**Hand-over note: seat-bed bench for hire vans**

The customer hires out panel vans, as goods vans on weekdays and as campers for two at weekends. They want a removable bench that stands lengthwise against one side wall: a sofa by day, a double bed at night, with a kitchen drawer under the tailgate and a small table. They expect to take 300 a year.

- **Room:** the load floor is 1,250 mm wide and 2,200 mm long. Everything except the open kitchen drawer stays inside it, also with the bed made. As a sofa, it leaves at least 400 mm of that width free above 100 mm from the floor.
- **Floor:** it may lie up to 70 mm lower towards the front than at the tailgate.
- **Sofa:** seat height 440 to 550 mm.
- **Bed:** at least 1.70 x 1.00 m, for two people of 80 kg. Either may kneel on it with full weight.
- **Kitchen:** used standing outside. One gas burner, at least 18 litres of drinking water, 25 kg of contents in all. The drawer comes out at least 600 mm, stays locked both shut and open, and moves with 50 N or less. A worktop next to the flame carries 4 kg.
- **Table:** 700 to 880 mm high. An elbow's 100 N on its edge must not tip it.
- **Removal:** by hand, without tools, in pieces no longer than 1.25 m. At most 60 kg in all, without stove and water.
- **Driving:** tied to the van's own cargo eyes, with no drilling. With water aboard it must hold at 10 g forwards. Nobody sits on it while driving.
- **Surroundings:** condensation, wet shoes, sand, -20 to +60 °C.

The maker is a vehicle fit-out firm with metalwork, joinery, machining and upholstery shops. It buys in castings, mouldings, extrusions, surface treatment and catalogue hardware as needed.

# The design

## What the van and two sleepers ask

A fixed 1.0 m bed would leave 250 mm of the 1,250 mm floor, and 400 mm is wanted. So the bench must widen at night. The 1.25 m limit on each piece means that a 1.7 m bed has to divide.

The load cases are:

- 800 N from one knee on a single slat, with the bed shut or open
- 800 N sitting at the forward end
- 25 kg in the drawer, and 4 kg at the worktop's outer edge
- 100 N on the table's edge
- 10 g forwards, with water aboard

## A box, a legged deck and two pull-outs

The tailgate half is a box around the drawer. The forward half is only a deck on legs, which is lighter than a second cabinet and can follow the floor. Each half has its own pull-out leaf. The back cushions fill the added width.

| Choice | Option | Result |
|---|---|---|
| Body | One bench, 1.9 m | Breaks the 1.25 m limit |
| | **Box and legged deck** | Longest piece about 1.11 m, across the floor runners |
| Widening | Hinged flap, 390 mm | Hung from the deck's underside at 395 mm, it ends 5 mm above the floor and covers the place where the table travels |
| | **Slatted leaf sliding in a slatted deck** | Stays level and brings its own leg frame |
| Leaf guide | Edges of the fingers | Pulled at one leg, 321 mm off the guide, with 242 mm of overlap and friction 0.4: drag is 2 x 0.4 x 321/242 = 1.06 times the pull, so it jams |
| | **Two ball-bearing rollers, 186 mm apart** | Rolls; the fingers keep 2 mm of play a side |
| Table foot | Loose foot, 200 mm radius | A 3 kg table resists 6 N·m; the elbow gives 100 N x 118 mm = 12 N·m |
| | **Socket on the box's floor runners** | The box's weight holds it |

## Slats that slide through each other

Deck and leaf are 18 mm birch plywood. Six fingers, 72 mm wide at 158 mm pitch, run between the deck's slats. Ledges on the fingers lie under lips on the slats, so the leaf cannot lift out.

- **One slat alone:** 82 mm wide above and 66 mm below, it spans 580 mm between the side flanges. 800 x 580/4 = 116 N·m over 3,760 mm³ gives 31 MPa. Birch plywood bears about 40 MPa. The same section scaled to 15 mm would reach 44 MPa.
- **Centre bearer:** this channel is bolted under every slat. It spreads a knee's load and carries the finger tips of the drawn leaf.
- **A drawn finger:** it spans 420 mm from side flange to leg frame. 800 x 420/4 = 84 N·m over 3,920 mm³ at the roller track gives 21 MPa.
- **The last finger:** it lies beyond the leg frame, on the arm of an aluminium outrigger. With all 800 N on the arm's tip the stress is about 86 MPa.

The stroke is 390 mm. The track's end meets a roller, and a spring catch snaps in at both ends. The box's leg frame is open below, so it passes over the table socket.

With the bed open, no slat lies under the last 74 mm of the wall side, and no finger under the first 80 mm of the aisle side. A knee on a cushion there would slip off, so the forward seat cushion and the tailgate back cushion stop short of these places. Parted where the decks meet, the cushions would also end over gaps of 84 and 90 mm. These two are therefore 830 mm long and the other two 990 mm: each ends on a slat or finger, and 1,740 mm is carried on both sides.

## Taking the front half off from the aisle

The wall side cannot be reached, so both coupling knobs face the aisle. Each bearer of the forward deck enters a flared nose on the box and forks over a peg. The peg carries it until the knob is in, and with the knob 84 mm further on it keeps the joint from folding.

The two far legs are tied by a brace and fold under the deck. Their pivot lies beside the leg, so load presses the leg on its stop. Spring plungers latch them open and folded. All four forward legs have sleeves that are bolted through holes 16 mm apart, with 80 mm of range.

## Flame, water and worktop in one drawer

The locking ball slides are 700 mm long, rated 120 kg a pair, and need a gap of 19.1 to 19.9 mm. Plywood varies in thickness, so routed seats and housings set the gap at 19.3 mm.

Metal cheeks and a metal divider stand between flame and wood. An opening under the burner lets air in and spilt gas out. Two 10-litre canisters are strapped behind the divider.

At 10 g forwards the loaded drawer pushes with 35 kg x 98 m/s² = 3.4 kN, and the slides' locks are rated for only 1 kN. A 20 mm square aluminium bar, bolted to both side frames, therefore stands behind the drawer's sides. 1.7 kN x 44 mm = 75 N·m over 1,333 mm³ gives it 56 MPa. The drawer's back is solid up to 150 mm above the floor, 17 mm higher than the canisters' middle, and 2.0 kN of water gives it 32 MPa. A strip of 50 mm would get 97 MPa, and the canisters would tip over it.

The metal worktop swings over the drawer's side and rests there. It overhangs by 149 mm, with its hinges 91 mm inside the edge. The 4 kg load pulls on the two hinges with 40 x 149/91 = 66 N in all.

## Pieces and processes at 300 a year

| Pieces | Material | Process | What it asks |
|---|---|---|---|
| Decks, leaves, feet | Birch plywood, 18 mm | CNC routing, varnish | Inside corners wider than the cutter |
| Drawer sides | Poplar plywood, 15 mm | The same | The same |
| Runners, sills, panels, drawer floor and back, legs, leg frames, table top | Film-faced plywood, 6 to 25 mm; poplar for panels, drawer floor and table top, birch for the rest | CNC routing, oiled edges | Depths set from one face |
| Side frames, bearers | Aluminium 5052-H32, 3 mm | Laser, press brake, powder coat | Bend radius equal to thickness; corner reliefs |
| Edge and end rails, sleeves, fronts, cheeks, divider, clamps, worktop | The same, 2 mm | The same; fronts spot-welded to cheeks before coating | The same |
| Leg brace, socket plate | The same, 4 mm | The same | The same |
| Column | Aluminium 6063-T6 tube, 55 x 2 | Sawn | Stock size |
| Cleats, outriggers, drawer's stop bar | Aluminium 6061-T6 | Sawn bar; laser-cut plate, milled; tapped | Plain outlines |
| Table sockets | Aluminium A356 | Sand-cast, bore turned | Draft and stock; a solid blank would weigh 3.0 kg |
| Column plugs | Aluminium 6061-T6 | Turned, black anodised | Taper and shoulder |
| Cushions | 35 kg/m³ foam, cloth | Seat foam cut from slab, back foam bought cut to size; flat panels sewn | 10 mm seam allowance |

Slides, stove, canisters, strap, catches, plungers, rollers, lashing eyes, knobs, cords, zips, sign, shims and fasteners are bought.

## Order of assembly

1. Screw sills to runners and slides to sills.
2. Build the drawer with the sign on its front, bolt it to the drawn-out slides and clamp the stove in.
3. Fit socket plate and socket, then the panels. Lay the stop bar on the sills behind the drawer, as it can't pass the side frames' top flanges later. Fit the side frames and bolt the bar to them, with shims behind it until it touches the locked drawer.
4. Strap in the canisters and hinge the worktop.
5. Join the box deck to its leaf, centre bearer and edge rail. Bolt it on and add the leg frame.
6. Build the forward half with its legs and couple it.
7. Bond the plugs into the column, hang up the table, and lay on the cushions.

## Check against the brief

| Target | Verdict |
|---|---|
| Floor 1,250 x 2,200 mm | Met: 1,196 mm wide with the bed open and the column still stowed; 1,940 mm long from the drawer's levers to the end of the cushions |
| 400 mm free as a sofa | Met: 444 mm beside the stowed column; the fittings left on the floor are 71 mm high |
| Floor 70 mm lower | Met: 80 mm, in 16 mm steps, so up to 8 mm out of level |
| Seat 440 to 550 mm | Met: 494 mm |
| Bed 1.70 x 1.00 m | Met: 1,740 x 1,117 mm, with slats or fingers under the whole width |
| Two people of 80 kg, kneeling | Met on slats and fingers by the sums above. At the forward end, 800 N acts 242 mm past the far legs: 194 N·m over one bearer's 2,100 mm³ gives 92 MPa, and the sheet bears 160. The coupling under two kneeling people has to be worked out; load test to follow |
| 18 l of water, 25 kg in the drawer | Met: 20 l; slides rated 120 kg |
| Drawer out 600 mm, locked at both ends | Met: 700 mm |
| Drawer moves with 50 N | To be tested; estimate 20 N |
| Worktop 4 kg | Met: 66 N on the hinges; scaled from the estimate below, the rim gets 30 MPa of the 160 it bears |
| Table 700 to 880 mm | Met: 792 mm |
| 100 N on the table's edge | Tipping met: a corner reaches at most 140 mm past the runners, so 14 N·m; 20 kg of box gives 150 N·m. The tapers' grip is to be tested |
| Pieces up to 1.25 m, no tools | Met: 1.11 m; knobs part them and plungers free the folding legs, all by hand |
| 60 kg without stove and water | Not shown until it is weighed: 27.9 kg of plywood, 15.5 kg of aluminium, 8.1 kg of cushions and 7.0 kg of other bought parts make 58.5 kg. Plywood 6% heavier than reckoned would break the limit. Foam of 50 instead of 35 kg/m³ would add 2.4 kg, two pillows 1.6 kg, and birch instead of poplar 2.4 kg, which makes 64.9 kg. The light foam has to be tested under a knee |
| 10 g forwards | To be tested: 80 kg x 98 m/s² over two eyes is 3.9 kN each, or 4.5 kN at the limit of 30° between straps and the van's length; they are rated 5 kN. Pretension and uneven pull have to be added, and stronger eyes fitted if the sum passes 5 kN. The forward half's pull on its coupling is also still to be worked out. Nothing is drilled: straps run from four lashing eyes to the van's own. The drawer is caught by its stop bar at 56 MPa, and the canisters by the drawer's back at 32 MPa |
| Damp, sand, -20 to +60 °C | To be tested, with the heat on the wood round the stove |

The weak spots stay open:

- The thick decks, centre bearers and outriggers leave only 1.5 kg below the weight limit. If the scales show more than 60 kg, runners and leg frames need cut-outs.
- Without straps and forward half, the box tips under a loaded open drawer. It must be lashed for cooking, from before the drawer is opened until it is shut again, and a sign on the drawer's front says so. The customer must be asked whether hirers can be relied on for that; if not, the open drawer needs a leg of its own. What the coupled forward half would hold without straps has to be worked out with a hand leaning on the drawer.
- A hand leaning with 200 N on the worktop's outer corner brings its rim to an estimated 150 MPa, close to the 160 MPa that the sheet bears. That is too close for an estimate: the worktop needs a rim deeper than 15 mm or thicker sheet, unless an exact sum clears it.

The sums, changes, tests and the weighing named above, and the customer's answer, come before its release.

design.py (build123d, millimetres) builds the pieces and their assembly, and ends with product, the parts list, where each made piece names the folder of its shop programs. Its other words: bodies: what moves as one, the first standing still; joins: how the copies of a body hold; joints: a tree, each at 0 in the pose drawn; stops: copies that meet at the end of a range; order: each copy with the way it comes from, and how far; show: about six seconds of the product at work; in_place: wound, tied or threaded where it sits; carries: the load of its use; yearly: how many are made in a year; spec: the ratings, loads, sizes and flows of such a product; aside: pushed off its place meanwhile. Part 1 of 3:

FILE: design.py
"""Camper seat-bed module: a kitchen box and a deck on folding legs, each with a pull-out that widens the bed.

x runs from the van's wall to the aisle, 0 in the middle of the drawer; y runs forward from the tailgate end.
"""
from math import cos, radians, sin, tan

from build123d import *


# Stock and holes; the plywood is birch, with its face grain along slats and legs, but poplar in panels, drawer sides, drawer floor and table top
PLY, DECK_T, PANEL, FLOOR_T, SILL_T = 15, 18, 6, 9, 25
THIN, THICK, STOUT, CLOTH = 2, 3, 4, 1
EASE = 2  # routed edge radius; it also clears the inside of a bend in thin sheet
SMALL_R, CORNER_R, WINDOW_R, FIT, PLAY = 4, 8, 20, 0.2, 0.5
M5_HOLE, M6_HOLE, PIVOT_HOLE, M5_CLINCH, M8_CLINCH, M6 = 5.5, 6.6, 8.3, 6.4, 10.5, 6
M5_SINK, M6_SINK, SCREW_HOLE, SCREW_SINK, PILOT, PILOT_DEPTH = 11.2, 13.4, 5.2, 10, 3.5, 34
WASHER_T, SMALL_WASHER_T, KNURL = 1.6, 1, 0.09  # the bite of a knurled shank in its reamed seat
PLUNGER_D, PLUNGER_L, PLUNGER_OUT, PLUNGER_BEVEL, PLUNGER_STROKE, PLUNGER_CLINCH = 6, 15, 6, 5, 8, 8.5
SIDES = (1, -1)  # aisle, wall

# Decks and pull-outs
WALL_X, AISLE_X, DECK_L, DECK_PITCH, DECK_R, UNDER = -350, 365, 942, 952, 45, 395
DECK_TOP, DECK_YS = UNDER + DECK_T, (0, DECK_PITCH)
RAIL_Y, RAIL_L = 416, 740
FORWARD_Y = DECK_PITCH + RAIL_Y
SPINE_X, TIP_X, PULL_OUT, FLANGE_X, FIX_X, RAIL_WEB_X = 322, -310, 390, 290, 304, 330
FINGERS, FINGER_PITCH, FINGER_W, FINGER_R, FINGER_PLAY, LEDGE, LEDGE_T, LEDGE_PLAY = 6, 158, 72, 10, 2, 8, 8.5, 1
FINGER_YS = [DECK_L - FINGER_W / 2 - i * FINGER_PITCH for i in reversed(range(FINGERS))]
SLAT_YS, GUIDE_Y = [y - FINGER_PITCH / 2 for y in FINGER_YS], FINGER_YS[2]
DECK_BOLT_YS = [55, *SLAT_YS[1:]]
CENTRE_X, CENTRE_W, CENTRE_H, CENTRE_Y0 = 112, 40, 25, 20
ROLLER_XS, ROLLER_D, ROLLER_W, TRACK_DEPTH = (CENTRE_X, 298), 13, 6, 9
CATCH_X, CATCH_Y, CATCH_TAB, CATCH_D, CATCH_L, CATCH_OUT, CATCH_HOLE = 268, 890, (30, 90), 5, 62, 7, 7
VENT_X, VENT = -210, (110, 30)
LIP_TOP, LIP_CHAMFER = 431, 17
END_RAIL_X, END_LIP_X, END_RAIL_Z, END_RAIL_SETBACK, END_SCREW_XS = 292, 28, 370, 13, (-150, 48, 246)

# Box
BOX_X, BOX_Y0, BOX_Y1, POST_X, POST_CHAMFER, BEAM_Z, NOSE_Y = 327, 8, 740, 298, 15, 328, 900
OPENING_Y0, GUSSET_Y, OPENING_Y1, BEAM_Y1 = 46, 145, 685, 858
LEAD_IN_L, LEAD_IN_ANGLE = 16, radians(20)
BAY_X = BOX_X - THICK
SILL_X, SILL_Y0, SILL_TOP, SILL_LOW = BAY_X - SILL_T, 30, 138, 82
PANEL_Y, PANEL_TOP, END_VENT, WALL_VENT = BOX_Y1 - THICK - PANEL, 368, (-240, 240, 75, 315), (480, 670, 150, 320)
STOP_BAR, STOP_X, STOP_Z, STOP_THREAD = 20, BAY_X - PANEL - 1, 152, 5
SILL_EDGE = [(PANEL_Y, SILL_TOP), (680, SILL_TOP), (650, SILL_LOW), (185, SILL_LOW), (155, SILL_TOP), (SILL_Y0, SILL_TOP)]
SILL_SCREWS = [(y, z) for y in (125, 708) for z in (85, 118)]
WALL_BOLTS, END_BOLT_ZS = [(100, 348), (405, 348), (710, 348), (710, 170)], (200, 300)
RUNNER_W, RUNNER_TIP, RUNNER_YS, TIP_HOLE_AT = 100, 760, (100, 690), (730, 28)
RUNNER_SCREW_X, RUNNER_SCREW_YS = SILL_X + SILL_T / 2, (-30, 15)
EYE_YS, EYE_Z, EYE_PLATE, EYE_BOLTS, EYE_NOTCH = (210, 795), 352, (70, 22), (-25, 25), (80, 54)

# Drawer, on locking slides 700 x 56 x 19.1 with M5 fixings, which take a gap of 19.1 to 19.9
SLIDE_L, SLIDE_H, SLIDE_W, SLIDE_WEB, SLIDE_Y, SLIDE_Z = 700, 56, 19.1, 3, 12, 48
INNER_W, INNER_H, OUTER_FIX_YS, INNER_FIX_YS, ACCESS_D, LUG_Z = 13, 44, (150, 350, 600), (110, 390, 640), 12, 15
LEVER_Y, LEVER_OUT, LEVER_H, LEVER_SWING = 50, 50, 28, 6
SLIDE_HOLE, SLIDE_GAP, SLIDE_SEAT = 5.8, 19.3, 1
DRAWER_X = SILL_X + SLIDE_SEAT - SLIDE_GAP  # routed seats and housings set the gap, whatever the plywood's thickness
INSIDE_X = DRAWER_X - PLY
DRAWER_Y0, DRAWER_Y1, DRAWER_Z0, DRAWER_Z1 = 5, PANEL_Y - STOP_BAR - PLAY, 19, 346
FLOOR_Z, HOUSING, FLOOR_SCREW_XS = 26, 6, (-100, 100)
FLOOR_TOP, RIM_Z = FLOOR_Z + FLOOR_T, DRAWER_Z1 + THIN
DIVIDER_Y, DIVIDER_FLANGE, DIVIDER_FIX_Y, DIVIDER_FOOT_Y, BACK_Y, CROSS_SCREW_ZS = 390, 26, 333, 406, 688, (95, 310)
SIDE_VENT_YS, VENT_ZS, BACK_VENT = ((45, 270), (365, 650)), (85, 310), (-228, 228, 185, 310)
FRONT_X, FRONT_Z0, WINDOW_Z0, WINDOW_Z1, FRONT_CHAMFER, FRONT_Y1 = 291, 7, 113, 286, 24, 31
FRONT_SLOT_AT, FRONT_SLOT, SIGN, SIGN_Z = (230, 17), (14, 6), (200, 40, 1), 314
CHEEK_DEPTH, CHEEK_L, CHEEK_H, CHEEK_Z, CHEEK_WINDOW, CHEEK_BAR, CHEEK_BAR_ANGLE = 32, 306, 280, 196, (216, 164), 30, 37
CHEEK_X, CHEEK_Y = INSIDE_X - CHEEK_DEPTH, DRAWER_Y0 + CHEEK_L / 2
CHEEK_BOLTS = [(y, z) for y in (-132, 132) for z in (-120, 60)]
LID_X0, LID_H, HINGE_LIP_X1 = -50, 15, 244
HINGE_X, HINGE_R, HINGE_LIP_X0 = 190, 7, 160  # the hinge lies well inside the drawer's side, on which the open worktop rests
HINGE_YS = (FRONT_Y1 - 2 * THIN - SMALL_WASHER_T, DIVIDER_Y + 2 * THIN + SMALL_WASHER_T)
LID_YS = (FRONT_Y1 - THIN, HINGE_YS[1])
HINGE_Z = RIM_Z + LID_H / 2
STOVE_AT, STOVE, BURNER_X, BURNER_Z = (-50, 228), (340, 260, 65), -45, 42  # a hand's room is left in front of the gas knob
STOVE_FEET, STOVE_FOOT_D, STOVE_FOOT_H, FOOT_POCKET, GAS_DRAIN_D = (280, 210), 21, 11, 4, 200
STOVE_Z = FLOOR_TOP - FOOT_POCKET + STOVE_FOOT_H
CLAMP_W, CLAMP_FOOT, CLAMP_LIP, CLAMP_BOLT = 60, 26, 14, (0, -16)
CAN_L, CAN_W, CAN_H, CAN_R, WEBBING_W, WEBBING_Y, WEBBING_SLOT = 240, 168, 265, 20, 25, 590, (40, 14)

# Leg frames and folding legs
FRAME_X = AISLE_X + THIN - PLY
FRAME_TOP, FRAME_FIX_Z, FRAME_FIX_YS = UNDER - THIN, 380, (-315, 0, 315)
BAR_Z, KNEE, SHOULDER_Z, SHOULDER_RISE = 345, 32, 325, 10
BOX_FRAME_YS, BOX_FEET_YS, HEEL_ZS = (34, 784), (58, 119, 674, 742), (45, 85)
LEG_W, LEG_Y, FRAME_END_Y, LOW_SHOULDER_Z, STRAP_SLOT, STRAP_Z = 68, 305, 362, 235, (90, 10), 305
FOOT_H, FOOT_NECK, FOOT_EASE, FOOT_BOLT, SLEEVE_Z0, SLEEVE_Z1, SLEEVE_BOLT_ZS = 30, 60, 1, (15, 19), 11, 170, (122, 154)
SLEEVE_W = LEG_W + 2 * (PLAY + THIN)
CLEAT_W, CLEAT_H, CLEAT_YS, CLEAT_THREAD, HEAD_SEAT = 20, 40, (-20, 40), 18, (18, 3)
CLEAT_BOLTS, OUTRIGGER_BOLTS = [(-10, 6), (10, 14), (30, 6)], [(-45, 6), (-10, 14), (10, 6), (30, 14)]  # along and behind the leg frame
OUTRIGGER, OUTRIGGER_STEP = [(-60, THIN), (-60, -CLEAT_H), (45, -CLEAT_H), (85, -15), (185, -5), (185, THIN)], RAIL_L / 2 - FRAME_FIX_YS[2] + 1
RAIL_BOLTS = [(FRAME_X - x, RAIL_Y + y0 + y) for y0, bolts in zip(FRAME_FIX_YS, (CLEAT_BOLTS, CLEAT_BOLTS, OUTRIGGER_BOLTS)) for y, x in bolts]
LEG_TRAVEL, LEG_STEP, BEARER_H, BEARER_LIP, BEARER_Y0, BEARER_Y1, EAR_R = 80, 16, 35, 20, 862, 1866, 14
LEG_HOLE_ZS = range(SLEEVE_BOLT_ZS[0] - LEG_TRAVEL, SLEEVE_BOLT_ZS[1] + 1, LEG_STEP)
PEG_Y, PEG_D, FORK_W, FORK_MOUTH, FORK_LEAD = BEARER_Y0 + 20, 10, 12, 20, 10  # the peg is the head of an M6 cap screw
BEARER_X, COUPLING_Y, PIVOT_Z = BAY_X - PLAY, DECK_PITCH + EAR_R, UNDER - BEARER_H / 2
FOLD_X, FOLD_Y, BRACE_Z0 = BEARER_X + WASHER_T, 1652, 241
PIVOT_Y = FOLD_Y - (SLEEVE_W + BEARER_H) / 2  # beside the leg, so that load holds it on its stop
LOCK_Y, STOW_R, BRACE_Z1, BRACE_FLANGE, BRACE_BOLT_ZS, EAR_Z0 = PIVOT_Y + 70, 45, 352, 24, (337, 256), 318
BRACE_WINDOW = (320, 66)

# Table
TABLE_L, TABLE_W, TABLE_Y, TABLE_Z, TABLE_CHAMFER, TABLE_R = 636, 270, 408, 235, 40, 30
COLUMN_D, COLUMN_WALL, COLUMN_L, COLUMN_Z = 55, 2, 576, 267
COLUMN_X = FRAME_X + 2 * PLY + COLUMN_D / 2
SPIGOT_D, SPIGOT_L, PLUG_BORE, PLUG_END = COLUMN_D - 2 * (COLUMN_WALL + FIT), 40, 44, 12
COLLAR_L, TAPER_L, TAPER_D, TAPER = 36, 40, 52, tan(radians(2))
PLUG_CHAMFER, PLUG_HOLES, PLUG_HOLE_D = 1.5, [(-11, -7), (11, 7)], 8
CORD_D, CORD_HOLE, GROOVES, GROOVE_DEPTH = 5, 8, (12, 25), 1
CORD_R, CORD_Y = (COLUMN_D + CORD_D) / 2 - GROOVE_DEPTH, COLUMN_L / 2 + GROOVES[1]
SOCKET_D, SOCKET_H, SOCKET_T, SOCKET_PCD, SOCKET_Y, SKIRT_D, NECK_D, FLARE_R = 165, 52, 5, 140, 545, 124, 62, 120
MOUTH_D = TAPER_D - 6 * TAPER  # the bore grips the plug 3 short of its collar
SOCKET_HOLLOW = [(29, -10), (64, -10), (31, 31)]
SOCKET_BOLTS = [(SOCKET_PCD / 2 * cos(radians(a)), SOCKET_PCD / 2 * sin(radians(a))) for a in range(0, 360, 60)]
PLATE_X, PLATE_W, PLATE_LAP = 568, 192, 27
PLATE_Y0, PLATE_Y1 = RUNNER_YS[0] + RUNNER_W / 2, RUNNER_YS[1] - RUNNER_W / 2
PLATE_BOLTS = [(PLATE_X + x, y) for y in (PLATE_Y0 - 15, PLATE_Y1 + 15) for x in (-58, 58)]
PLATE_BOLT_SUNK = 1  # their heads stay clear of the van's floor
PLATE_SLOT, PLATE_SLOT_PITCH, ANCHOR_X, ANCHOR_Y, ANCHOR_SLOT = (56, 7), (100, 70), 36, 225, (44, 10)

# Upholstery
CUSHION_L, SHORT_L, CUSHION_T, CUSHION_EDGE = 990, 830, 80, 9  # with the bed open, each cushion ends on a slat or finger
SEAT_W, SEAT_R, SEAT_X, BACK_H, BACK_R, BACK_X = 715, 30, -5, 400, 16, -341
SEAT_EDGE, SEAT_TOP, BACK_SEAM = SEAT_X + SEAT_W / 2, DECK_TOP + CLOTH + CUSHION_T, CUSHION_T - CUSHION_EDGE - CLOTH
CUSHION_YS, BACK_Z = (CUSHION_L / 2, CUSHION_L + 2 + SHORT_L / 2), SEAT_TOP + 2 * CLOTH  # a long and a short cushion share each middle
TAPE_L, LOOP_W, TAPE_Z, BACK_TAPE_X = 575, 20, 457, BACK_X + CUSHION_T / 2
HOOK_W, SEAM_ALLOWANCE, ZIP_L, ZIP_W, ZIP_INSET = 25, 10, 750, 14, 17
DECK_TAPE_YS = [SLAT_YS[i] + HOOK_W for i in (1, 4)]

CUT = Mode.SUBTRACT
TOP, DECK_FACE, BOTTOM = Plane.XY.offset(PLY), Plane.XY.offset(DECK_T), Plane((0, 0, 0), (1, 0, 0), (0, 0, -1))


def rounded(corners, radius=CORNER_R, mode=Mode.ADD):
    """Adds a polygon with round corners to the open sketch."""
    with BuildSketch() as shape:
        with BuildLine():
            Polyline(corners, close=True)
        make_face()
        fillet(shape.vertices(), radius)
    add(shape.sketch, mode=mode)


def between(u0, u1, v0, v1, radius=0, mode=Mode.ADD):
    """Adds a rectangle, given by its sides, to the open sketch."""
    with Locations(((u0 + u1) / 2, (v0 + v1) / 2)):
        if radius:
            RectangleRounded(u1 - u0, v1 - v0, radius, mode=mode)
        else:
            Rectangle(u1 - u0, v1 - v0, mode=mode)


def block(x0, x1, y0, y1, z0, z1, mode=Mode.ADD):
    """Adds a box, given by its sides, to the open part."""
    with Locations((x0, y0, z0)):
        Box(x1 - x0, y1 - y0, z1 - z0, align=Align.MIN, mode=mode)


def folded(plane, corners, thickness, length):
    """Adds a folded sheet to the open part: its middle line runs through the corners, bent at one thickness inside."""
    start, ways = corners[0], [(Vector(b) - Vector(a)).normalized() for a, b in zip(corners, corners[1:])]
    with BuildSketch(plane) as section:
        with BuildLine():
            for corner, before, after in zip(map(Vector, corners[1:]), ways, ways[1:]):
                setback = 1.5 * thickness * tan(radians(before.get_angle(after) / 2))
                flat = Line(start, corner - before * setback)
                start = TangentArc(flat @ 1, corner + after * setback, tangent=before) @ 1
            Line(start, corners[-1])
        trace(line_width=thickness)
    extrude(section.sketch, length, dir=plane.z_dir)


def holes(plane, points, d, depth, sink=None):
    """Drills the open part from a face's plane."""
    with Locations(plane), Locations(*points):
        if sink:
            CounterSinkHole(d / 2, sink / 2, depth, 90)
        else:
            Hole(d / 2, depth)


def ease(board, radius=EASE, sides=(0, -1)):
    """Rounds the outline of a flat part's lower and upper face."""
    faces = board.faces().sort_by(Axis.Z)
    fillet([edge for side in sides for edge in faces[side].outer_wire().edges()], radius)


def turned(profile):
    """Adds a body of revolution about z to the open part, from (radius, z) corners."""
    with BuildSketch(Plane.XZ) as section:
        Polygon(*profile, align=None)
    revolve(section.sketch, Axis.Z)


# ---------------------------------------------------------------- box

def runner(y, outward, ears=()):
    with BuildPart() as board:
        with BuildSketch() as outline:
            between(-BOX_X, RUNNER_TIP, y - RUNNER_W / 2, y + RUNNER_W / 2)
            for x0, x1 in ears:
                between(x0, x1, BOX_Y0, y)
            fillet(outline.vertices(), CORNER_R)
        extrude(amount=PLY)
        ease(board)
        holes(TOP, [(TIP_HOLE_AT[0], y + outward * TIP_HOLE_AT[1])], M6_HOLE, PLY, M6_SINK)  # a floor screw, if used, lies below the sliding foot
        holes(BOTTOM, [(s * RUNNER_SCREW_X, -y - dy) for s in SIDES for dy in RUNNER_SCREW_YS], SCREW_HOLE, PLY, SCREW_SINK)
        holes(BOTTOM, [(x, -v) for x, v in PLATE_BOLTS if abs(v - y) < RUNNER_W], M5_HOLE, PLY, M5_SINK + 2 * PLATE_BOLT_SUNK)
    return board.part


def make_end_runner():
    return runner(RUNNER_YS[0], -1, [(-BOX_X, THIN - POST_X), (POST_X - THIN, BOX_X)])


def make_middle_runner():
    return runner(RUNNER_YS[1], 1)


def make_wall_sill():
    """The low side wall; a drawer slide lies on the lower edge of its routed seat."""
    with BuildPart() as sill:
        with BuildSketch():
            rounded([(SILL_Y0, PLY), (PANEL_Y, PLY), *SILL_EDGE])
        extrude(amount=SILL_T)
        block(SILL_Y0, PANEL_Y, SLIDE_Z - SLIDE_H / 2, SLIDE_Z + SLIDE_H / 2 + PLAY, SILL_T - SLIDE_SEAT, SILL_T, CUT)
        holes(Plane.XY, SILL_SCREWS + [(SLIDE_Y + y, SLIDE_Z) for y in OUTER_FIX_YS], PILOT, SILL_T)
        holes(Plane.XZ.offset(-PLY), [(y + dy, SILL_T / 2) for y in RUNNER_YS for dy in RUNNER_SCREW_YS], PILOT, PILOT_DEPTH)
    return sill.part


def make_aisle_sill():
    return mirror(make_wall_sill(), Plane.XY)


def side_frame():
    """Both corner posts of one side and the beam between them; the beam's flared nose takes in and carries the forward deck."""
    web, front, back, top = BOX_X - THICK / 2, BOX_Y0 + THICK / 2, BOX_Y1 - THICK / 2, UNDER - THICK / 2
    relief, gap, tip, nose_low, nose_top = 3 * THICK, THICK + 1, COUPLING_Y + EAR_R, PIVOT_Z - EAR_R, UNDER - 2 * THICK - 1
    flare = [(web, COUPLING_Y), (web, tip + gap), (web + LEAD_IN_L * sin(LEAD_IN_ANGLE), tip + gap + LEAD_IN_L * cos(LEAD_IN_ANGLE))]
    with BuildPart() as frame:
        folded(TOP, [(POST_X, front), (web - POST_CHAMFER, front), (web, front + POST_CHAMFER), (web, back), (FLANGE_X, back)], THICK, UNDER - PLY)
        block(FLANGE_X, BOX_X, OPENING_Y0 - gap, BOX_Y1, UNDER - relief, UNDER, CUT)
        block(FLANGE_X, BOX_X, BOX_Y1 - relief, BOX_Y1, BEAM_Z - gap, UNDER, CUT)
        folded(Plane.XZ.offset(-BEAM_Y1), [(web, BEAM_Z), (web, top), (FLANGE_X, top)], THICK, BEAM_Y1 - OPENING_Y0)
        with BuildSketch(Plane.YZ.offset(BAY_X)):
            Polygon((BEAM_Y1, BEAM_Z), (NOSE_Y, BEAM_Z), (tip, nose_low), (tip, nose_top), (BEAM_Y1, nose_top), align=None)
        extrude(amount=THICK)
        folded(Plane.XY.offset(nose_low), flare, THICK, nose_top - nose_low)
        fillet(frame.edges().filter_by(Axis.Z, reverse=True).group_by(Axis.Y)[-1], SMALL_R)
        with BuildSketch(Plane.YZ.offset(BAY_X)):
            rounded([(OPENING_Y0, SILL_TOP - gap), (GUSSET_Y, SILL_TOP - gap), (GUSSET_Y, 0), (OPENING_Y1, 0), (OPENING_Y1, BEAM_Z), (OPENING_Y0, BEAM_Z)])
        extrude(amount=THICK, mode=CUT)
        eye_bolts = [(y + dy, EYE_Z) for y in EYE_YS for dy in EYE_BOLTS]
        for points, d in ((SILL_SCREWS, M5_HOLE), ([(PEG_Y, PIVOT_Z), *eye_bolts], M6_HOLE), ([(COUPLING_Y, PIVOT_Z)], M8_CLINCH)):
            holes(Plane.YZ.offset(BOX_X), points, d, THICK)
        holes(Plane.XY.offset(UNDER), [(FIX_X, y) for y in DECK_BOLT_YS], M5_CLINCH, THICK)
        holes(Plane.XZ.offset(-BOX_Y1), [(FIX_X, z) for z in END_BOLT_ZS], M5_CLINCH, THICK)
        holes(Plane.XZ.offset(-BOX_Y1), [(FIX_X, STOP_Z)], M5_HOLE, THICK)
    return frame.part

def with_catch(member, deck_y, flange_end):
    """An aisle-side member, with the hole for a guide roller and the tab for the catch that locks the leaf above it."""
    (width, length), catch_y = CATCH_TAB, deck_y + CATCH_Y
    end = catch_y + width / 2
    with BuildPart() as seated:
        add(member)
        with BuildSketch(Plane.XY.offset(UNDER)):
            between(CATCH_X - width / 2, CATCH_X + width / 2, end - length, end, CORNER_R)
            between(CATCH_X, FLANGE_X, end - length, min(end, flange_end))
        extrude(amount=-THICK)
        holes(Plane.XY.offset(UNDER), [(CATCH_X, catch_y)], M8_CLINCH, THICK)
        holes(Plane.XY.offset(UNDER), [(ROLLER_XS[1], deck_y + GUIDE_Y)], M5_HOLE, THICK)
    return seated.part


def make_aisle_frame():
    return with_catch(side_frame(), 0, BEAM_Y1)


def make_wall_frame():
    with BuildPart() as frame:
        add(side_frame())
        holes(Plane.YZ.offset(BOX_X), WALL_BOLTS, M5_CLINCH, THICK)
        mirror(about=Plane.YZ, mode=Mode.REPLACE)
    return frame.part


def make_wall_panel():
    with BuildPart() as panel:
        with BuildSketch():
            rounded([(SILL_Y0, PANEL_TOP), (PANEL_Y, PANEL_TOP), *SILL_EDGE])
            between(*WALL_VENT, WINDOW_R, CUT)
            with Locations((EYE_YS[0], PANEL_TOP)):
                RectangleRounded(*EYE_NOTCH, CORNER_R, mode=CUT)
        extrude(amount=PANEL)
        holes(Plane.XY.offset(PANEL), WALL_BOLTS, M5_HOLE, PANEL, M5_SINK)
    return panel.part

def make_end_panel():
    with BuildPart() as panel:
        with BuildSketch():
            between(THICK - BAY_X, BAY_X - THICK, PLY, PANEL_TOP, SMALL_R)
            between(*END_VENT, WINDOW_R, CUT)
        extrude(amount=PANEL)
        holes(Plane.XY.offset(PANEL), [(s * FIX_X, z) for s in SIDES for z in END_BOLT_ZS], M5_HOLE, PANEL, M5_SINK)
        holes(Plane.XY.offset(PANEL), [(s * FIX_X, STOP_Z) for s in SIDES], M5_HOLE, PANEL)
    return panel.part


def make_drawer_stop():
    """Catches the closed drawer's sides when the van brakes; shims, which are not drawn, close the last half millimetre."""
    with BuildPart() as bar:
        block(-STOP_X, STOP_X, PANEL_Y - STOP_BAR, PANEL_Y, STOP_Z - STOP_BAR / 2, STOP_Z + STOP_BAR / 2)
        holes(Plane.XZ.offset(-PANEL_Y), [(s * FIX_X, STOP_Z) for s in SIDES], STOP_THREAD, STOP_BAR)
    return bar.part


# ---------------------------------------------------------------- decks and pull-outs

def comb(finger_w, play=0, past=0):
    """Adds the leaf's outline to the open sketch: a spine with fingers toward the wall, of which the last makes the deck's end."""
    tip, start, half, outer = TIP_X - play, RAIL_Y - RAIL_L / 2 - play, finger_w / 2 + play, AISLE_X - PLAY + past
    fingers = [p for y in FINGER_YS[:-1] for p in ((SPINE_X, y - half), (tip, y - half), (tip, y + half), (SPINE_X, y + half))]
    last = [(SPINE_X, FINGER_YS[-1] - half), (WALL_X - past, FINGER_YS[-1] - half), (WALL_X - past, DECK_L + past), (outer, DECK_L + past)]
    rounded([(outer, start), (SPINE_X, start), *fingers, *last], FINGER_R)


def make_forward_deck():
    """Its slats lie between the leaf's fingers and lap over their ledges."""
    with BuildPart() as deck:
        with BuildSketch():
            between(WALL_X, AISLE_X, 0, DECK_L, DECK_R)
        extrude(amount=DECK_T)
        for width, height in ((FINGER_W, DECK_T), (FINGER_W + 2 * LEDGE, LEDGE_T + LEDGE_PLAY)):
            with BuildSketch():
                comb(width, FINGER_PLAY, 2 * FINGER_R)
            extrude(amount=height, mode=CUT)
        holes(DECK_FACE, [(s * FIX_X, y) for s in SIDES for y in DECK_BOLT_YS] + [(CENTRE_X, y) for y in SLAT_YS], M5_HOLE, DECK_T, M5_SINK)
    return deck.part


def make_box_deck():
    with BuildPart() as deck:
        add(make_forward_deck())
        holes(Plane.XZ, [(x, DECK_T / 2) for x in END_SCREW_XS], PILOT, PILOT_DEPTH)
    return deck.part


def make_leaf():
    """Only two rollers guide it, in a track under one finger; the track's end is the stop of the stroke."""
    half_track = (ROLLER_D + PLAY) / 2
    with BuildPart() as leaf:
        for width, height in ((FINGER_W, DECK_T), (FINGER_W + 2 * LEDGE, LEDGE_T)):
            with BuildSketch():
                comb(width)
                between(WALL_X, AISLE_X - PLAY, 0, DECK_L, DECK_R, Mode.INTERSECT)
            extrude(amount=height)
        ease(leaf, sides=[0])
        with BuildSketch(), Locations(*[(VENT_X, y) for y in FINGER_YS if y != GUIDE_Y]):
            SlotOverall(*VENT)
        extrude(amount=DECK_T, mode=CUT)
        with BuildSketch():
            between(CENTRE_X - PULL_OUT - ROLLER_D / 2, ROLLER_XS[1] + ROLLER_D, GUIDE_Y - half_track, GUIDE_Y + half_track, SMALL_R + 1)
        extrude(amount=TRACK_DEPTH, mode=CUT)
        holes(DECK_FACE, RAIL_BOLTS, M6_HOLE, DECK_T)
        holes(DECK_FACE, RAIL_BOLTS, *HEAD_SEAT)
        holes(DECK_FACE, [(CATCH_X - x, CATCH_Y) for x in (0, PULL_OUT)], CATCH_HOLE, DECK_T)
    return leaf.part


def make_centre_bearer():
    """Bolted under every slat, it shares a knee's load among them and carries the tips of the drawn leaf."""
    side, top = (CENTRE_W - THICK) / 2, -THICK / 2
    with BuildPart() as channel:
        folded(Plane.XZ.offset(CENTRE_Y0 - DECK_L), [(-side, -CENTRE_H), (-side, top), (side, top), (side, -CENTRE_H)], THICK, DECK_L - 2 * CENTRE_Y0)
        fillet(channel.edges().filter_by(Axis.X).group_by(Axis.Z)[0], CORNER_R)
        holes(Plane.XY, [(0, y) for y in (*SLAT_YS, GUIDE_Y)], M5_HOLE, THICK)
    return channel.part


def make_edge_rail():
    """Its lip keeps the cushion; its web lies between the leaf and the leg frame."""
    lip, web = AISLE_X + THIN / 2, UNDER - THIN / 2
    with BuildPart() as rail:
        folded(Plane.XZ.offset(-RAIL_Y - RAIL_L / 2), [(lip, LIP_TOP), (lip, web), (RAIL_WEB_X, web)], THIN, RAIL_L)
        chamfer(rail.edges().filter_by(Axis.X).group_by(Axis.Z)[-1], LIP_CHAMFER)
        holes(Plane.XY.offset(UNDER), RAIL_BOLTS, M6_HOLE, THIN)
    return rail.part


def cleat_holes(bolts):
    """Taps the open part M6: from above for the leaf, in two rows, and across for the leg frame."""
    holes(Plane.XY, bolts, M6, CLEAT_THREAD)
    holes(Plane.XY, bolts, M6 - 1, CLEAT_H)
    holes(Plane.XZ, [(0, FRAME_FIX_Z - FRAME_TOP)], M6, CLEAT_W)


def make_frame_cleat():
    """Keeps the leg frame upright; its x runs along the bench."""
    with BuildPart() as cleat:
        block(*CLEAT_YS, 0, CLEAT_W, -CLEAT_H, 0)
        cleat_holes(CLEAT_BOLTS)
    return cleat.part


def make_outrigger():
    """The forward cleat; its arm runs on past leg frame and edge rail, under the leaf's last finger."""
    with BuildPart() as cleat:
        with BuildSketch(Plane.XZ):
            Polygon(*OUTRIGGER, align=None)
        extrude(amount=-CLEAT_W)
        block(OUTRIGGER[0][0], OUTRIGGER_STEP, 0, CLEAT_W, 0, THIN, CUT)
        cleat_holes(OUTRIGGER_BOLTS)
    return cleat.part


def make_end_rail():
    face, step, low_top = -THIN / 2, UNDER - 2 * THIN, LIP_TOP - LIP_CHAMFER
    with BuildPart() as rail:
        folded(Plane.YZ.offset(-END_RAIL_X), [(face, LIP_TOP), (face, step), (END_RAIL_SETBACK, step), (END_RAIL_SETBACK, END_RAIL_Z)], THIN, 2 * END_RAIL_X)
        chamfer(rail.edges().filter_by(Axis.Y).group_by(Axis.Z)[-1], LIP_CHAMFER)
        with BuildSketch(Plane.XZ):
            Polygon((END_LIP_X + LIP_CHAMFER, low_top), (END_RAIL_X, low_top), (END_RAIL_X, LIP_TOP), (END_LIP_X, LIP_TOP), align=None)
        extrude(amount=THIN, mode=CUT)
        holes(Plane.XZ, [(x, UNDER + DECK_T / 2) for x in END_SCREW_XS], M5_HOLE, THIN)
    return rail.part


def bearer():
    """Its tail forks loosely over a side frame's peg, which carries it until the knob is in and keeps the coupling from folding."""
    web, top, bottom = BEARER_X - THICK / 2, UNDER - THICK / 2, UNDER - BEARER_H + THICK / 2
    with BuildPart() as channel:
        folded(Plane.XZ.offset(-BEARER_Y1), [(FLANGE_X, top), (web, top), (web, bottom), (BEARER_X - BEARER_LIP, bottom)], THICK, BEARER_Y1 - BEARER_Y0)
        with BuildSketch(Plane.YZ.offset(BEARER_X - THICK)), Locations((BEARER_Y0, PIVOT_Z)):
            SlotOverall(2 * (PEG_Y - BEARER_Y0) + PEG_D, FORK_W)
            Polygon((0, -FORK_MOUTH / 2), (FORK_LEAD, -FORK_W / 2), (FORK_LEAD, FORK_W / 2), (0, FORK_MOUTH / 2), align=None)
        extrude(amount=THICK, mode=CUT)
        holes(Plane.XY.offset(UNDER), [(FIX_X, DECK_PITCH + y) for y in DECK_BOLT_YS], M5_CLINCH, THICK)
        for y, d in ((COUPLING_Y, M8_CLINCH), (PIVOT_Y, PIVOT_HOLE), (LOCK_Y, PLUNGER_CLINCH)):
            holes(Plane.YZ.offset(BEARER_X), [(y, PIVOT_Z)], d, THICK)
    return channel.part


def make_aisle_bearer():
    with BuildPart() as channel:
        add(with_catch(bearer(), DECK_PITCH, BEARER_Y1))
        holes(Plane.YZ.offset(BEARER_X), [(PIVOT_Y - STOW_R, PIVOT_Z)], PLUNGER_CLINCH, THICK)
    return channel.part


def make_wall_bearer():
    return mirror(bearer(), Plane.YZ)


# ---------------------------------------------------------------- legs

def make_box_leg_frame():
    """Its feet slide on the runners; the table hangs on its outer face."""
    (y0, y1), (toe0, heel0, toe1, heel1) = BOX_FRAME_YS, BOX_FEET_YS
    with BuildPart() as frame:
        with BuildSketch():
            rounded([(y0, FRAME_TOP), (y0, SHOULDER_Z + SHOULDER_RISE), (toe0, SHOULDER_Z), (toe0, PLY), (heel0, PLY), (heel0, BAR_Z - KNEE),
                     (heel0 + KNEE, BAR_Z), (toe1 - KNEE, BAR_Z), (toe1, BAR_Z - KNEE), (toe1, PLY), (heel1, PLY), (heel1, HEEL_ZS[0]),
                     (y1, HEEL_ZS[1]), (y1, FRAME_TOP)])
        extrude(amount=PLY)
        ease(frame)
        holes(TOP, [(RAIL_Y + y, FRAME_FIX_Z) for y in FRAME_FIX_YS], M6_HOLE, PLY)
        holes(TOP, [(TABLE_Y + s * CORD_Y, COLUMN_Z + t * CORD_R) for s in SIDES for t in SIDES], CORD_HOLE, PLY)
    return frame.part


def make_forward_leg_frame():
    inner, outer = LEG_Y - LEG_W / 2, LEG_Y + LEG_W / 2
    rear, fore = ([(s * FRAME_END_Y, FRAME_TOP), (s * FRAME_END_Y, z + SHOULDER_RISE), (s * outer, z), (s * outer, FOOT_H), (s * inner, FOOT_H),
                   (s * inner, BAR_Z - KNEE), (s * (inner - KNEE), BAR_Z)] for s, z in ((-1, SHOULDER_Z), (1, LOW_SHOULDER_Z)))
    with BuildPart() as frame:
        with BuildSketch():
            rounded(rear + fore[::-1])
            with Locations(*[(y, STRAP_Z) for y in (-LEG_Y, LEG_Y, outer)]):
                SlotOverall(*STRAP_SLOT, rotation=90, mode=CUT)
        extrude(amount=PLY)
        ease(frame)
        holes(TOP, [(y, FRAME_FIX_Z) for y in FRAME_FIX_YS] + [(s * LEG_Y, z) for s in SIDES for z in LEG_HOLE_ZS], M6_HOLE, PLY)
    return frame.part


def make_folding_leg():
    with BuildPart() as leg:
        with BuildSketch():
            between(-LEG_W / 2, LEG_W / 2, FOOT_H, UNDER - BEARER_H, CORNER_R)
        extrude(amount=PLY)
        ease(leg)
        holes(TOP, [(0, z) for z in (*BRACE_BOLT_ZS, *LEG_HOLE_ZS)], M6_HOLE, PLY)
    return leg.part


def make_foot():
    """The sleeve's whole end stands on the sole; the bolt through the neck only keeps the foot in."""
    with BuildPart() as foot:
        with BuildSketch():
            between(-SLEEVE_W / 2, SLEEVE_W / 2, 0, FOOT_H, SMALL_R)
            with Locations((0, SLEEVE_Z0 + FOOT_H / 2)), GridLocations(2 * FOOT_NECK, 0, 2, 1):
                RectangleRounded(FOOT_NECK, FOOT_H, SMALL_R, mode=CUT)
        extrude(amount=DECK_T)
        block(-SLEEVE_W / 2, SLEEVE_W / 2, SLEEVE_Z0, FOOT_H, PLY, DECK_T, CUT)
        ease(foot, FOOT_EASE)
        holes(TOP, [FOOT_BOLT], M5_HOLE, PLY)
    return foot.part


def make_leg_sleeve():
    side = (SLEEVE_W - THIN) / 2
    with BuildPart() as sleeve:
        folded(Plane.XZ.offset(-SLEEVE_Z1), [(-side, -PLY), (-side, THIN / 2), (side, THIN / 2), (side, -PLY)], THIN, SLEEVE_Z1 - SLEEVE_Z0)
        holes(Plane.XY, [(0, z) for z in SLEEVE_BOLT_ZS], M6_HOLE, THIN)
        holes(Plane.XY, [FOOT_BOLT], M5_HOLE, THIN)
    return sleeve.part


def make_leg_brace():
    """Ties the folding legs together; its two ears are their hinge leaves, with a latch hole for open and one for folded."""
    side, back, flange = FOLD_X + STOUT / 2, FOLD_Y + LEG_W / 2 + 1.5 * STOUT, BRACE_Z0 - 2 * STOUT
    with BuildPart() as brace:
        folded(Plane.XY.offset(BRACE_Z0), [(0, back), (side, back), (side, FOLD_Y - LEG_W / 2)], STOUT, BRACE_Z1 - BRACE_Z0)
        folded(Plane.YZ, [(back, BRACE_Z1), (back, flange), (back + BRACE_FLANGE, flange)], STOUT, FOLD_X - 3 * STOUT)
        with BuildSketch(Plane.XZ.offset(-back)), Locations((0, (BRACE_Z0 + BRACE_Z1) / 2)):
            SlotOverall(*BRACE_WINDOW)
        extrude(amount=STOUT, both=True, mode=CUT)
        with BuildSketch(Plane.YZ.offset(FOLD_X)):
            between(PIVOT_Y - EAR_R, LOCK_Y + EAR_R, EAR_Z0, PIVOT_Z + EAR_R, EAR_R)
        extrude(amount=STOUT)
        holes(Plane.YZ.offset(FOLD_X), [(PIVOT_Y, PIVOT_Z)], PIVOT_HOLE, STOUT)
        holes(Plane.YZ.offset(FOLD_X), [(LOCK_Y, PIVOT_Z), (PIVOT_Y, PIVOT_Z - STOW_R)] + [(FOLD_Y, z) for z in BRACE_BOLT_ZS], M6_HOLE, STOUT)
        mirror(about=Plane.YZ)
    return brace.part


# ---------------------------------------------------------------- drawer

def make_right_drawer_side():
    with BuildPart() as side:
        with BuildSketch():
            rounded([(DRAWER_Y0, DRAWER_Z0), (DRAWER_Y1, DRAWER_Z0), (DRAWER_Y1, RIM_Z), (FRONT_Y1 + CORNER_R, RIM_Z),
                     (FRONT_Y1 + THIN, DRAWER_Z1), (DRAWER_Y0, DRAWER_Z1)], SMALL_R + 1)
            for ys in SIDE_VENT_YS:
                between(*ys, *VENT_ZS, WINDOW_R, CUT)
        extrude(amount=PLY)
        with BuildSketch():  # housings for floor and back
            between(DRAWER_Y0, DRAWER_Y1, FLOOR_Z, FLOOR_TOP + FIT)
            between(BACK_Y - (PLY + FIT) / 2, BACK_Y + (PLY + FIT) / 2, FLOOR_Z, RIM_Z)
        extrude(amount=HOUSING, mode=CUT)
        holes(TOP, [(BACK_Y, z) for z in CROSS_SCREW_ZS], M5_HOLE, PLY, SCREW_SINK)
        holes(TOP, [(DIVIDER_FIX_Y, z) for z in CROSS_SCREW_ZS], M5_HOLE, PLY, M5_SINK)
        holes(TOP, [(CHEEK_Y + y, CHEEK_Z + z) for y, z in CHEEK_BOLTS], M6_HOLE, PLY, M6_SINK)
        holes(TOP, [(SLIDE_Y + y, SLIDE_Z) for y in INNER_FIX_YS], M5_HOLE, PLY)
    return side.part


def make_left_drawer_side():
    return mirror(make_right_drawer_side(), Plane.XY)


def make_drawer_floor():
    with BuildPart() as floor:
        with BuildSketch():
            between(-INSIDE_X - HOUSING, INSIDE_X + HOUSING, DRAWER_Y0, DRAWER_Y1, SMALL_R)
            with Locations(STOVE_AT), Locations((BURNER_X, 0)):
                Circle(GAS_DRAIN_D / 2, mode=CUT)  # lets air in under the burner and spilt gas out
            with Locations((0, WEBBING_Y)), GridLocations(2 * CAN_W + WEBBING_SLOT[1], 0, 2, 1):
                SlotOverall(*WEBBING_SLOT, rotation=90, mode=CUT)
        extrude(amount=FLOOR_T)
        with BuildSketch(Plane.XY.offset(FLOOR_T)), Locations(STOVE_AT), GridLocations(*STOVE_FEET, 2, 2):
            RectangleRounded(STOVE_FOOT_D + 2, STOVE_FOOT_D + 2, CORNER_R)  # these place the stove's feet
        extrude(amount=-FOOT_POCKET, mode=CUT)
        for y, sink in ((DIVIDER_FOOT_Y, M5_SINK), (BACK_Y, SCREW_SINK)):
            holes(BOTTOM, [(x, -y) for x in FLOOR_SCREW_XS], M5_HOLE, FLOOR_T, sink)
        holes(BOTTOM, [(STOVE_AT[0], s * (STOVE[1] / 2 - CLAMP_BOLT[1]) - STOVE_AT[1]) for s in SIDES], M5_HOLE, FLOOR_T, M5_SINK)
    return floor.part


def make_stove_clamp():
    """Hooks over the stove's edge and holds its feet in their pockets."""
    web, low, high = -THIN / 2 - PLAY, THIN / 2, STOVE_Z + STOVE[2] - FLOOR_TOP + THIN / 2
    with BuildPart() as clamp:
        folded(Plane.YZ.offset(-CLAMP_W / 2), [(-CLAMP_FOOT, low), (web, low), (web, high), (CLAMP_LIP, high)], THIN, CLAMP_W)
        holes(Plane.XY, [CLAMP_BOLT], M5_HOLE, THIN)
    return clamp.part

def hinge_eye(y):
    """Ends an ear of the open part, which lies behind y, in one of the worktop's hinge eyes."""
    face = Plane.XZ.offset(-y)
    with BuildSketch(face) as eye, Locations((HINGE_X, HINGE_Z)):
        Circle(HINGE_R)
    extrude(eye.sketch, -THIN)
    holes(face, [(HINGE_X, HINGE_Z)], M5_HOLE, THIN)


def make_drawer_divider():  # a metal wall behind the flame, whose wings reach the cheeks
    web, lip, wing, side, relief = DIVIDER_Y + THIN / 2, DIVIDER_Y + DIVIDER_FLANGE, DRAWER_Y0 + CHEEK_L + THIN, INSIDE_X - THIN / 2, 2 * THIN
    low, high = FLOOR_TOP + THIN / 2, DRAWER_Z1 + THIN / 2
    with BuildPart() as wall:
        folded(Plane.XY.offset(low + relief), [(-side, wing), (-side, web), (side, web), (side, wing)], THIN, high - low - 2 * relief)
        folded(Plane.YZ.offset(relief - side), [(lip, low), (web, low), (web, high), (lip, high)], THIN, 2 * (side - relief))
        block(HINGE_X - HINGE_R - relief, INSIDE_X, DIVIDER_Y, lip, high - relief, RIM_Z, CUT)
        block(HINGE_X - HINGE_R, HINGE_X + HINGE_R, DIVIDER_Y, DIVIDER_Y + THIN, high - relief, HINGE_Z)
        hinge_eye(DIVIDER_Y)
        holes(Plane.YZ.offset(INSIDE_X), [(DIVIDER_FIX_Y, z) for z in CROSS_SCREW_ZS], M5_HOLE, 2 * INSIDE_X)
        holes(Plane.XY.offset(FLOOR_TOP), [(x, DIVIDER_FOOT_Y) for x in FLOOR_SCREW_XS], M5_HOLE, THIN)
    return wall.part


def make_drawer_back():
    end = INSIDE_X + HOUSING
    with BuildPart() as wall:
        with BuildSketch():
            between(-end, end, FLOOR_TOP, DRAWER_Z1)
            between(*BACK_VENT, WINDOW_R, CUT)  # the canisters lean on the wall below it
        extrude(amount=PLY)
        holes(Plane.XZ.offset(-FLOOR_TOP), [(x, PLY / 2) for x in FLOOR_SCREW_XS], PILOT, PILOT_DEPTH)
        for s in SIDES:
            holes(Plane.YZ.offset(s * end), [(z, PLY / 2) for z in CROSS_SCREW_ZS], PILOT, PILOT_DEPTH)
    return wall.part

def make_worktop():
    """A metal flap: for cooking it swings out over the drawer's side and lies there, rim up, clear of the flame."""
    (y0, y1), top, relief, heel = LID_YS, RIM_Z + LID_H - THIN / 2, 2.5 * THIN, HINGE_X - 2 * HINGE_R
    near, far, left = y0 + THIN / 2, y1 - THIN / 2, LID_X0 + THIN / 2
    with BuildPart() as lid:
        folded(Plane.YZ.offset(LID_X0 + relief), [(near, RIM_Z), (near, top), (far, top), (far, RIM_Z)], THIN, heel - LID_X0 - relief)
        folded(Plane.XZ.offset(relief - y1), [(left, RIM_Z + PLAY), (left, top), (0, top)], THIN, y1 - y0 - 2 * relief)
        for y in (y0, y1 - THIN):
            block(heel, HINGE_X, y, y + THIN, HINGE_Z - HINGE_R, RIM_Z + LID_H - relief)
            hinge_eye(y)
    return lid.part


def front(window_z, flange_z):
    """One bar of the drawer's front, its corners cut back at the window."""
    face = DRAWER_Y0 - THIN / 2
    with BuildPart() as bar:
        folded(Plane.YZ.offset(-FRONT_X), [(face, window_z), (face, flange_z), (FRONT_Y1, flange_z)], THIN, 2 * FRONT_X)
        chamfer(bar.edges().filter_by(Axis.Y).filter_by_position(Axis.Z, window_z - 1, window_z + 1), FRONT_CHAMFER)
    return bar.part


def make_lower_front():
    with BuildPart() as bar:
        add(front(WINDOW_Z0, FRONT_Z0 + THIN / 2))
        with Locations((0, DRAWER_Y0, SLIDE_Z)), GridLocations(2 * FRONT_X, 0, 2, 1):
            Box(2 * (FRONT_X - DRAWER_X + 1), 2 * THIN, LEVER_H + 4, mode=CUT)  # the slides' levers pass here
    return bar.part


def make_upper_front():
    """The worktop's front hinge ear is a long lip, which continues the worktop's edge and spreads the hinge's pull along the flange."""
    flange, ear, root = DRAWER_Z1 + THIN / 2, HINGE_YS[0] + THIN / 2, HINGE_YS[0] - 2 * THIN
    with BuildPart() as bar:
        add(front(WINDOW_Z1, flange))
        block(HINGE_LIP_X0 - THIN, HINGE_LIP_X1 + THIN, root, FRONT_Y1, DRAWER_Z1, RIM_Z, CUT)
        folded(Plane.YZ.offset(HINGE_LIP_X0), [(root, flange), (ear, flange), (ear, HINGE_Z + HINGE_R)], THIN, HINGE_LIP_X1 - HINGE_LIP_X0)
        fillet(bar.edges().filter_by(Axis.Y).group_by(Axis.Z)[-1], HINGE_R - 1)
        holes(Plane.XZ.offset(-HINGE_YS[0]), [(HINGE_X, HINGE_Z)], M5_HOLE, THIN)
        with BuildSketch(Plane.XY.offset(DRAWER_Z1)), Locations(*[(s * FRONT_SLOT_AT[0], FRONT_SLOT_AT[1]) for s in SIDES]):
            SlotOverall(*FRONT_SLOT)
        extrude(amount=THIN, mode=CUT)
    return bar.part


def make_stove_cheek():
    """Shields a drawer side from the flame; a cross of bars leaves four triangular windows."""
    end = (CHEEK_L - THIN) / 2
    with BuildPart() as cheek:
        folded(Plane.XY.offset(-CHEEK_H / 2), [(CHEEK_DEPTH, -end), (THIN / 2, -end), (THIN / 2, end), (CHEEK_DEPTH, end)], THIN, CHEEK_H)
        with BuildSketch(Plane.YZ) as windows:
            Rectangle(*CHEEK_WINDOW)
            for s in SIDES:
                Rectangle(CHEEK_L, CHEEK_BAR, rotation=s * CHEEK_BAR_ANGLE, mode=CUT)
            fillet(windows.vertices(), SMALL_R)
        extrude(amount=THIN, mode=CUT)
        holes(Plane.YZ, CHEEK_BOLTS, M6_HOLE, THIN)
    return cheek.part


# ---------------------------------------------------------------- table

def make_table_top():
    with BuildPart() as top:
        with BuildSketch() as outline:
            Rectangle(TABLE_L, TABLE_W)
            chamfer(outline.vertices(), TABLE_CHAMFER)
            fillet(outline.vertices(), TABLE_R)
            with Locations((0, COLUMN_Z - TABLE_Z)), GridLocations(TABLE_L, 2 * CORD_R, 2, 2):
                SlotCenterToCenter(TABLE_L - 2 * CORD_Y - 1, CORD_D + 1, mode=CUT)  # it hangs on the cords by these notches
        extrude(amount=PLY)
        ease(top)
        holes(Plane.XY, SOCKET_BOLTS, PILOT, PLY - 3)
    return top.part


def make_column():
    with BuildPart() as tube:
        Cylinder(COLUMN_D / 2, COLUMN_L)
        Hole(COLUMN_D / 2 - COLUMN_WALL)
    return tube.part


def make_column_plug():
    """Spigot, grooved collar and the self-holding taper that enters a socket; both are aluminium, so warmth doesn't wedge them."""
    spigot, collar, tip, end = SPIGOT_D / 2, COLUMN_D / 2, TAPER_D / 2 - TAPER_L * TAPER, COLLAR_L + TAPER_L
    with BuildPart() as plug:
        turned([(0, -SPIGOT_L), (spigot, -SPIGOT_L), (spigot, 0), (collar, 0), (collar, COLLAR_L - PLUG_CHAMFER), (TAPER_D / 2, COLLAR_L), (tip, end), (0, end)])
        rims = plug.edges().filter_by(GeomType.CIRCLE).sort_by(Axis.Z)
        chamfer([rims[0], rims[-1]], PLUG_CHAMFER)
        with Locations(*[(0, 0, z) for z in GROOVES]):
            Torus(CORD_R, CORD_D / 2, mode=CUT)
        holes(Plane.XY.offset(end), PLUG_HOLES, PLUG_HOLE_D, PLUG_HOLE_D)
        holes(Plane.XY.offset(-SPIGOT_L), [(0, 0)], PLUG_BORE, SPIGOT_L + end - PLUG_END)
    return plug.part


def socket_body(stock=0):
    """A flared casting, hollow underneath, with stock on its ends and in its taper bore."""
    mouth, rim, top = MOUTH_D / 2 - stock, SOCKET_D / 2, SOCKET_H + stock
    with BuildPart() as body:
        with BuildSketch(Plane.XZ):
            with BuildLine():
                flare = RadiusArc((NECK_D / 2, SOCKET_H - 1), (SKIRT_D / 2, SOCKET_T), -FLARE_R)
                Polyline(flare @ 1, (rim - SOCKET_T * TAPER, SOCKET_T), (rim + stock * TAPER, -stock), (mouth - SOCKET_H * TAPER, -stock),
                         (mouth, top), (NECK_D / 2 - (stock + 1) / 2, top), flare @ 0)
            make_face()
            rounded(SOCKET_HOLLOW, SMALL_R, CUT)
        revolve(axis=Axis.Z)
    return body.part


def make_socket():
    with BuildPart() as socket:
        add(socket_body())
        holes(Plane.XY.offset(SOCKET_T), SOCKET_BOLTS, M5_HOLE, SOCKET_T)
    return socket.part


def make_socket_plate():
    """Bridges the runners; its flanges stiffen it between them."""
    side, top, lap_x = (PLATE_W - STOUT) / 2, PLY + STOUT / 2, PLATE_W / 2 - 2 * STOUT - 1
    with BuildPart() as plate:
        folded(Plane.XZ.offset(1 - PLATE_Y1), [(-side, PLAY), (-side, top), (side, top), (side, PLAY)], STOUT, PLATE_Y1 - PLATE_Y0 - 2)
        with BuildSketch(TOP):
            between(-lap_x, lap_x, PLATE_Y0 - PLATE_LAP, PLATE_Y1 + PLATE_LAP, CORNER_R)
        extrude(amount=STOUT)
        with BuildSketch(TOP):
            with Locations((0, (PLATE_Y0 + PLATE_Y1) / 2)), GridLocations(*PLATE_SLOT_PITCH, 2, 2):
                SlotOverall(*PLATE_SLOT)
            with Locations((ANCHOR_X, ANCHOR_Y)):
                SlotOverall(*ANCHOR_SLOT, rotation=90)
        extrude(amount=STOUT, mode=CUT)
        holes(TOP, [(-ANCHOR_X, ANCHOR_Y)], ANCHOR_SLOT[1], STOUT)
        holes(TOP, [(x - PLATE_X, y) for x, y in PLATE_BOLTS] + [(x, SOCKET_Y + y) for x, y in SOCKET_BOLTS], M5_CLINCH, STOUT)
    return plate.part


# ---------------------------------------------------------------- upholstery

def pad(length, width, corner_r, inset, sides):
    """A cushion's shape, inset from the outside of its cover; sides are the faces with round edges."""
    with BuildPart() as shape:
        with BuildSketch(Plane.XY.offset(inset)):
            RectangleRounded(length - 2 * inset, width - 2 * inset, corner_r - inset)
        extrude(amount=CUSHION_T - 2 * inset)
        ease(shape, CUSHION_EDGE - inset, sides)
    return shape.part


def make_seat_foam(length=CUSHION_L):
    return pad(length, SEAT_W, SEAT_R, CLOTH, [-1])


def make_short_seat_foam():
    return make_seat_foam(SHORT_L)


def make_seat_cover(length=CUSHION_L):
    with BuildPart() as cover:
        add(pad(length, SEAT_W, SEAT_R, 0, [-1]))
        with Locations((0, 0, 0), (0, 0, -CLOTH)):
            add(make_seat_foam(length), mode=CUT)
    return cover.part


def make_short_seat_cover():
    return make_seat_cover(SHORT_L)


def make_seat_lining(length=CUSHION_L):
    """Closes the cover underneath, its seam allowance turned in; it is loop cloth, which the deck's hook tapes grip."""
    with BuildPart() as lining:
        with BuildSketch():
            RectangleRounded(length - 8 * CLOTH, SEAT_W - 8 * CLOTH, SEAT_R - 4 * CLOTH)
        extrude(amount=CLOTH)
        for plane, across, along in ((Plane.YZ, SEAT_W, length), (Plane.XZ, length, SEAT_W)):
            side, low = across / 2 - 1.5 * CLOTH, CLOTH / 2
            folded(plane.offset(SEAT_R - along / 2), [(-side, SEAM_ALLOWANCE), (-side, low), (side, low), (side, SEAM_ALLOWANCE)], CLOTH, along - 2 * SEAT_R)
    return lining.part


def make_short_seat_lining():
    return make_seat_lining(SHORT_L)


def make_back_foam(length=CUSHION_L):
    return pad(length, BACK_H, BACK_R, CLOTH, [0, -1])


def make_short_back_foam():
    return make_back_foam(SHORT_L)


def back_cloth(keep, length=CUSHION_L):
    """The back cushion's cloth on one side of the seam round its face."""
    with BuildPart() as cloth:
        add(pad(length, BACK_H, BACK_R, 0, [0, -1]))
        split(bisect_by=Plane.XY.offset(BACK_SEAM), keep=keep)
        add(make_back_foam(length), mode=CUT)
    return cloth.part


def make_back_cover():
    return back_cloth(Keep.BOTTOM)


def make_short_back_cover():
    return back_cloth(Keep.BOTTOM, SHORT_L)


def make_back_face():
    return back_cloth(Keep.TOP)


def make_short_back_face():
    return back_cloth(Keep.TOP, SHORT_L)


def tape(width):
    with BuildPart() as strip:
        with BuildSketch():
            Rectangle(TAPE_L, width)
        extrude(amount=CLOTH)
    return strip.part


def make_hook_tape():  # on the decks and under the back cushions
    return tape(HOOK_W)


def make_loop_tape():  # on the seat: a back cushion's hook tape meets one when it stands, and the other when the bed is made
    return tape(LOOP_W)
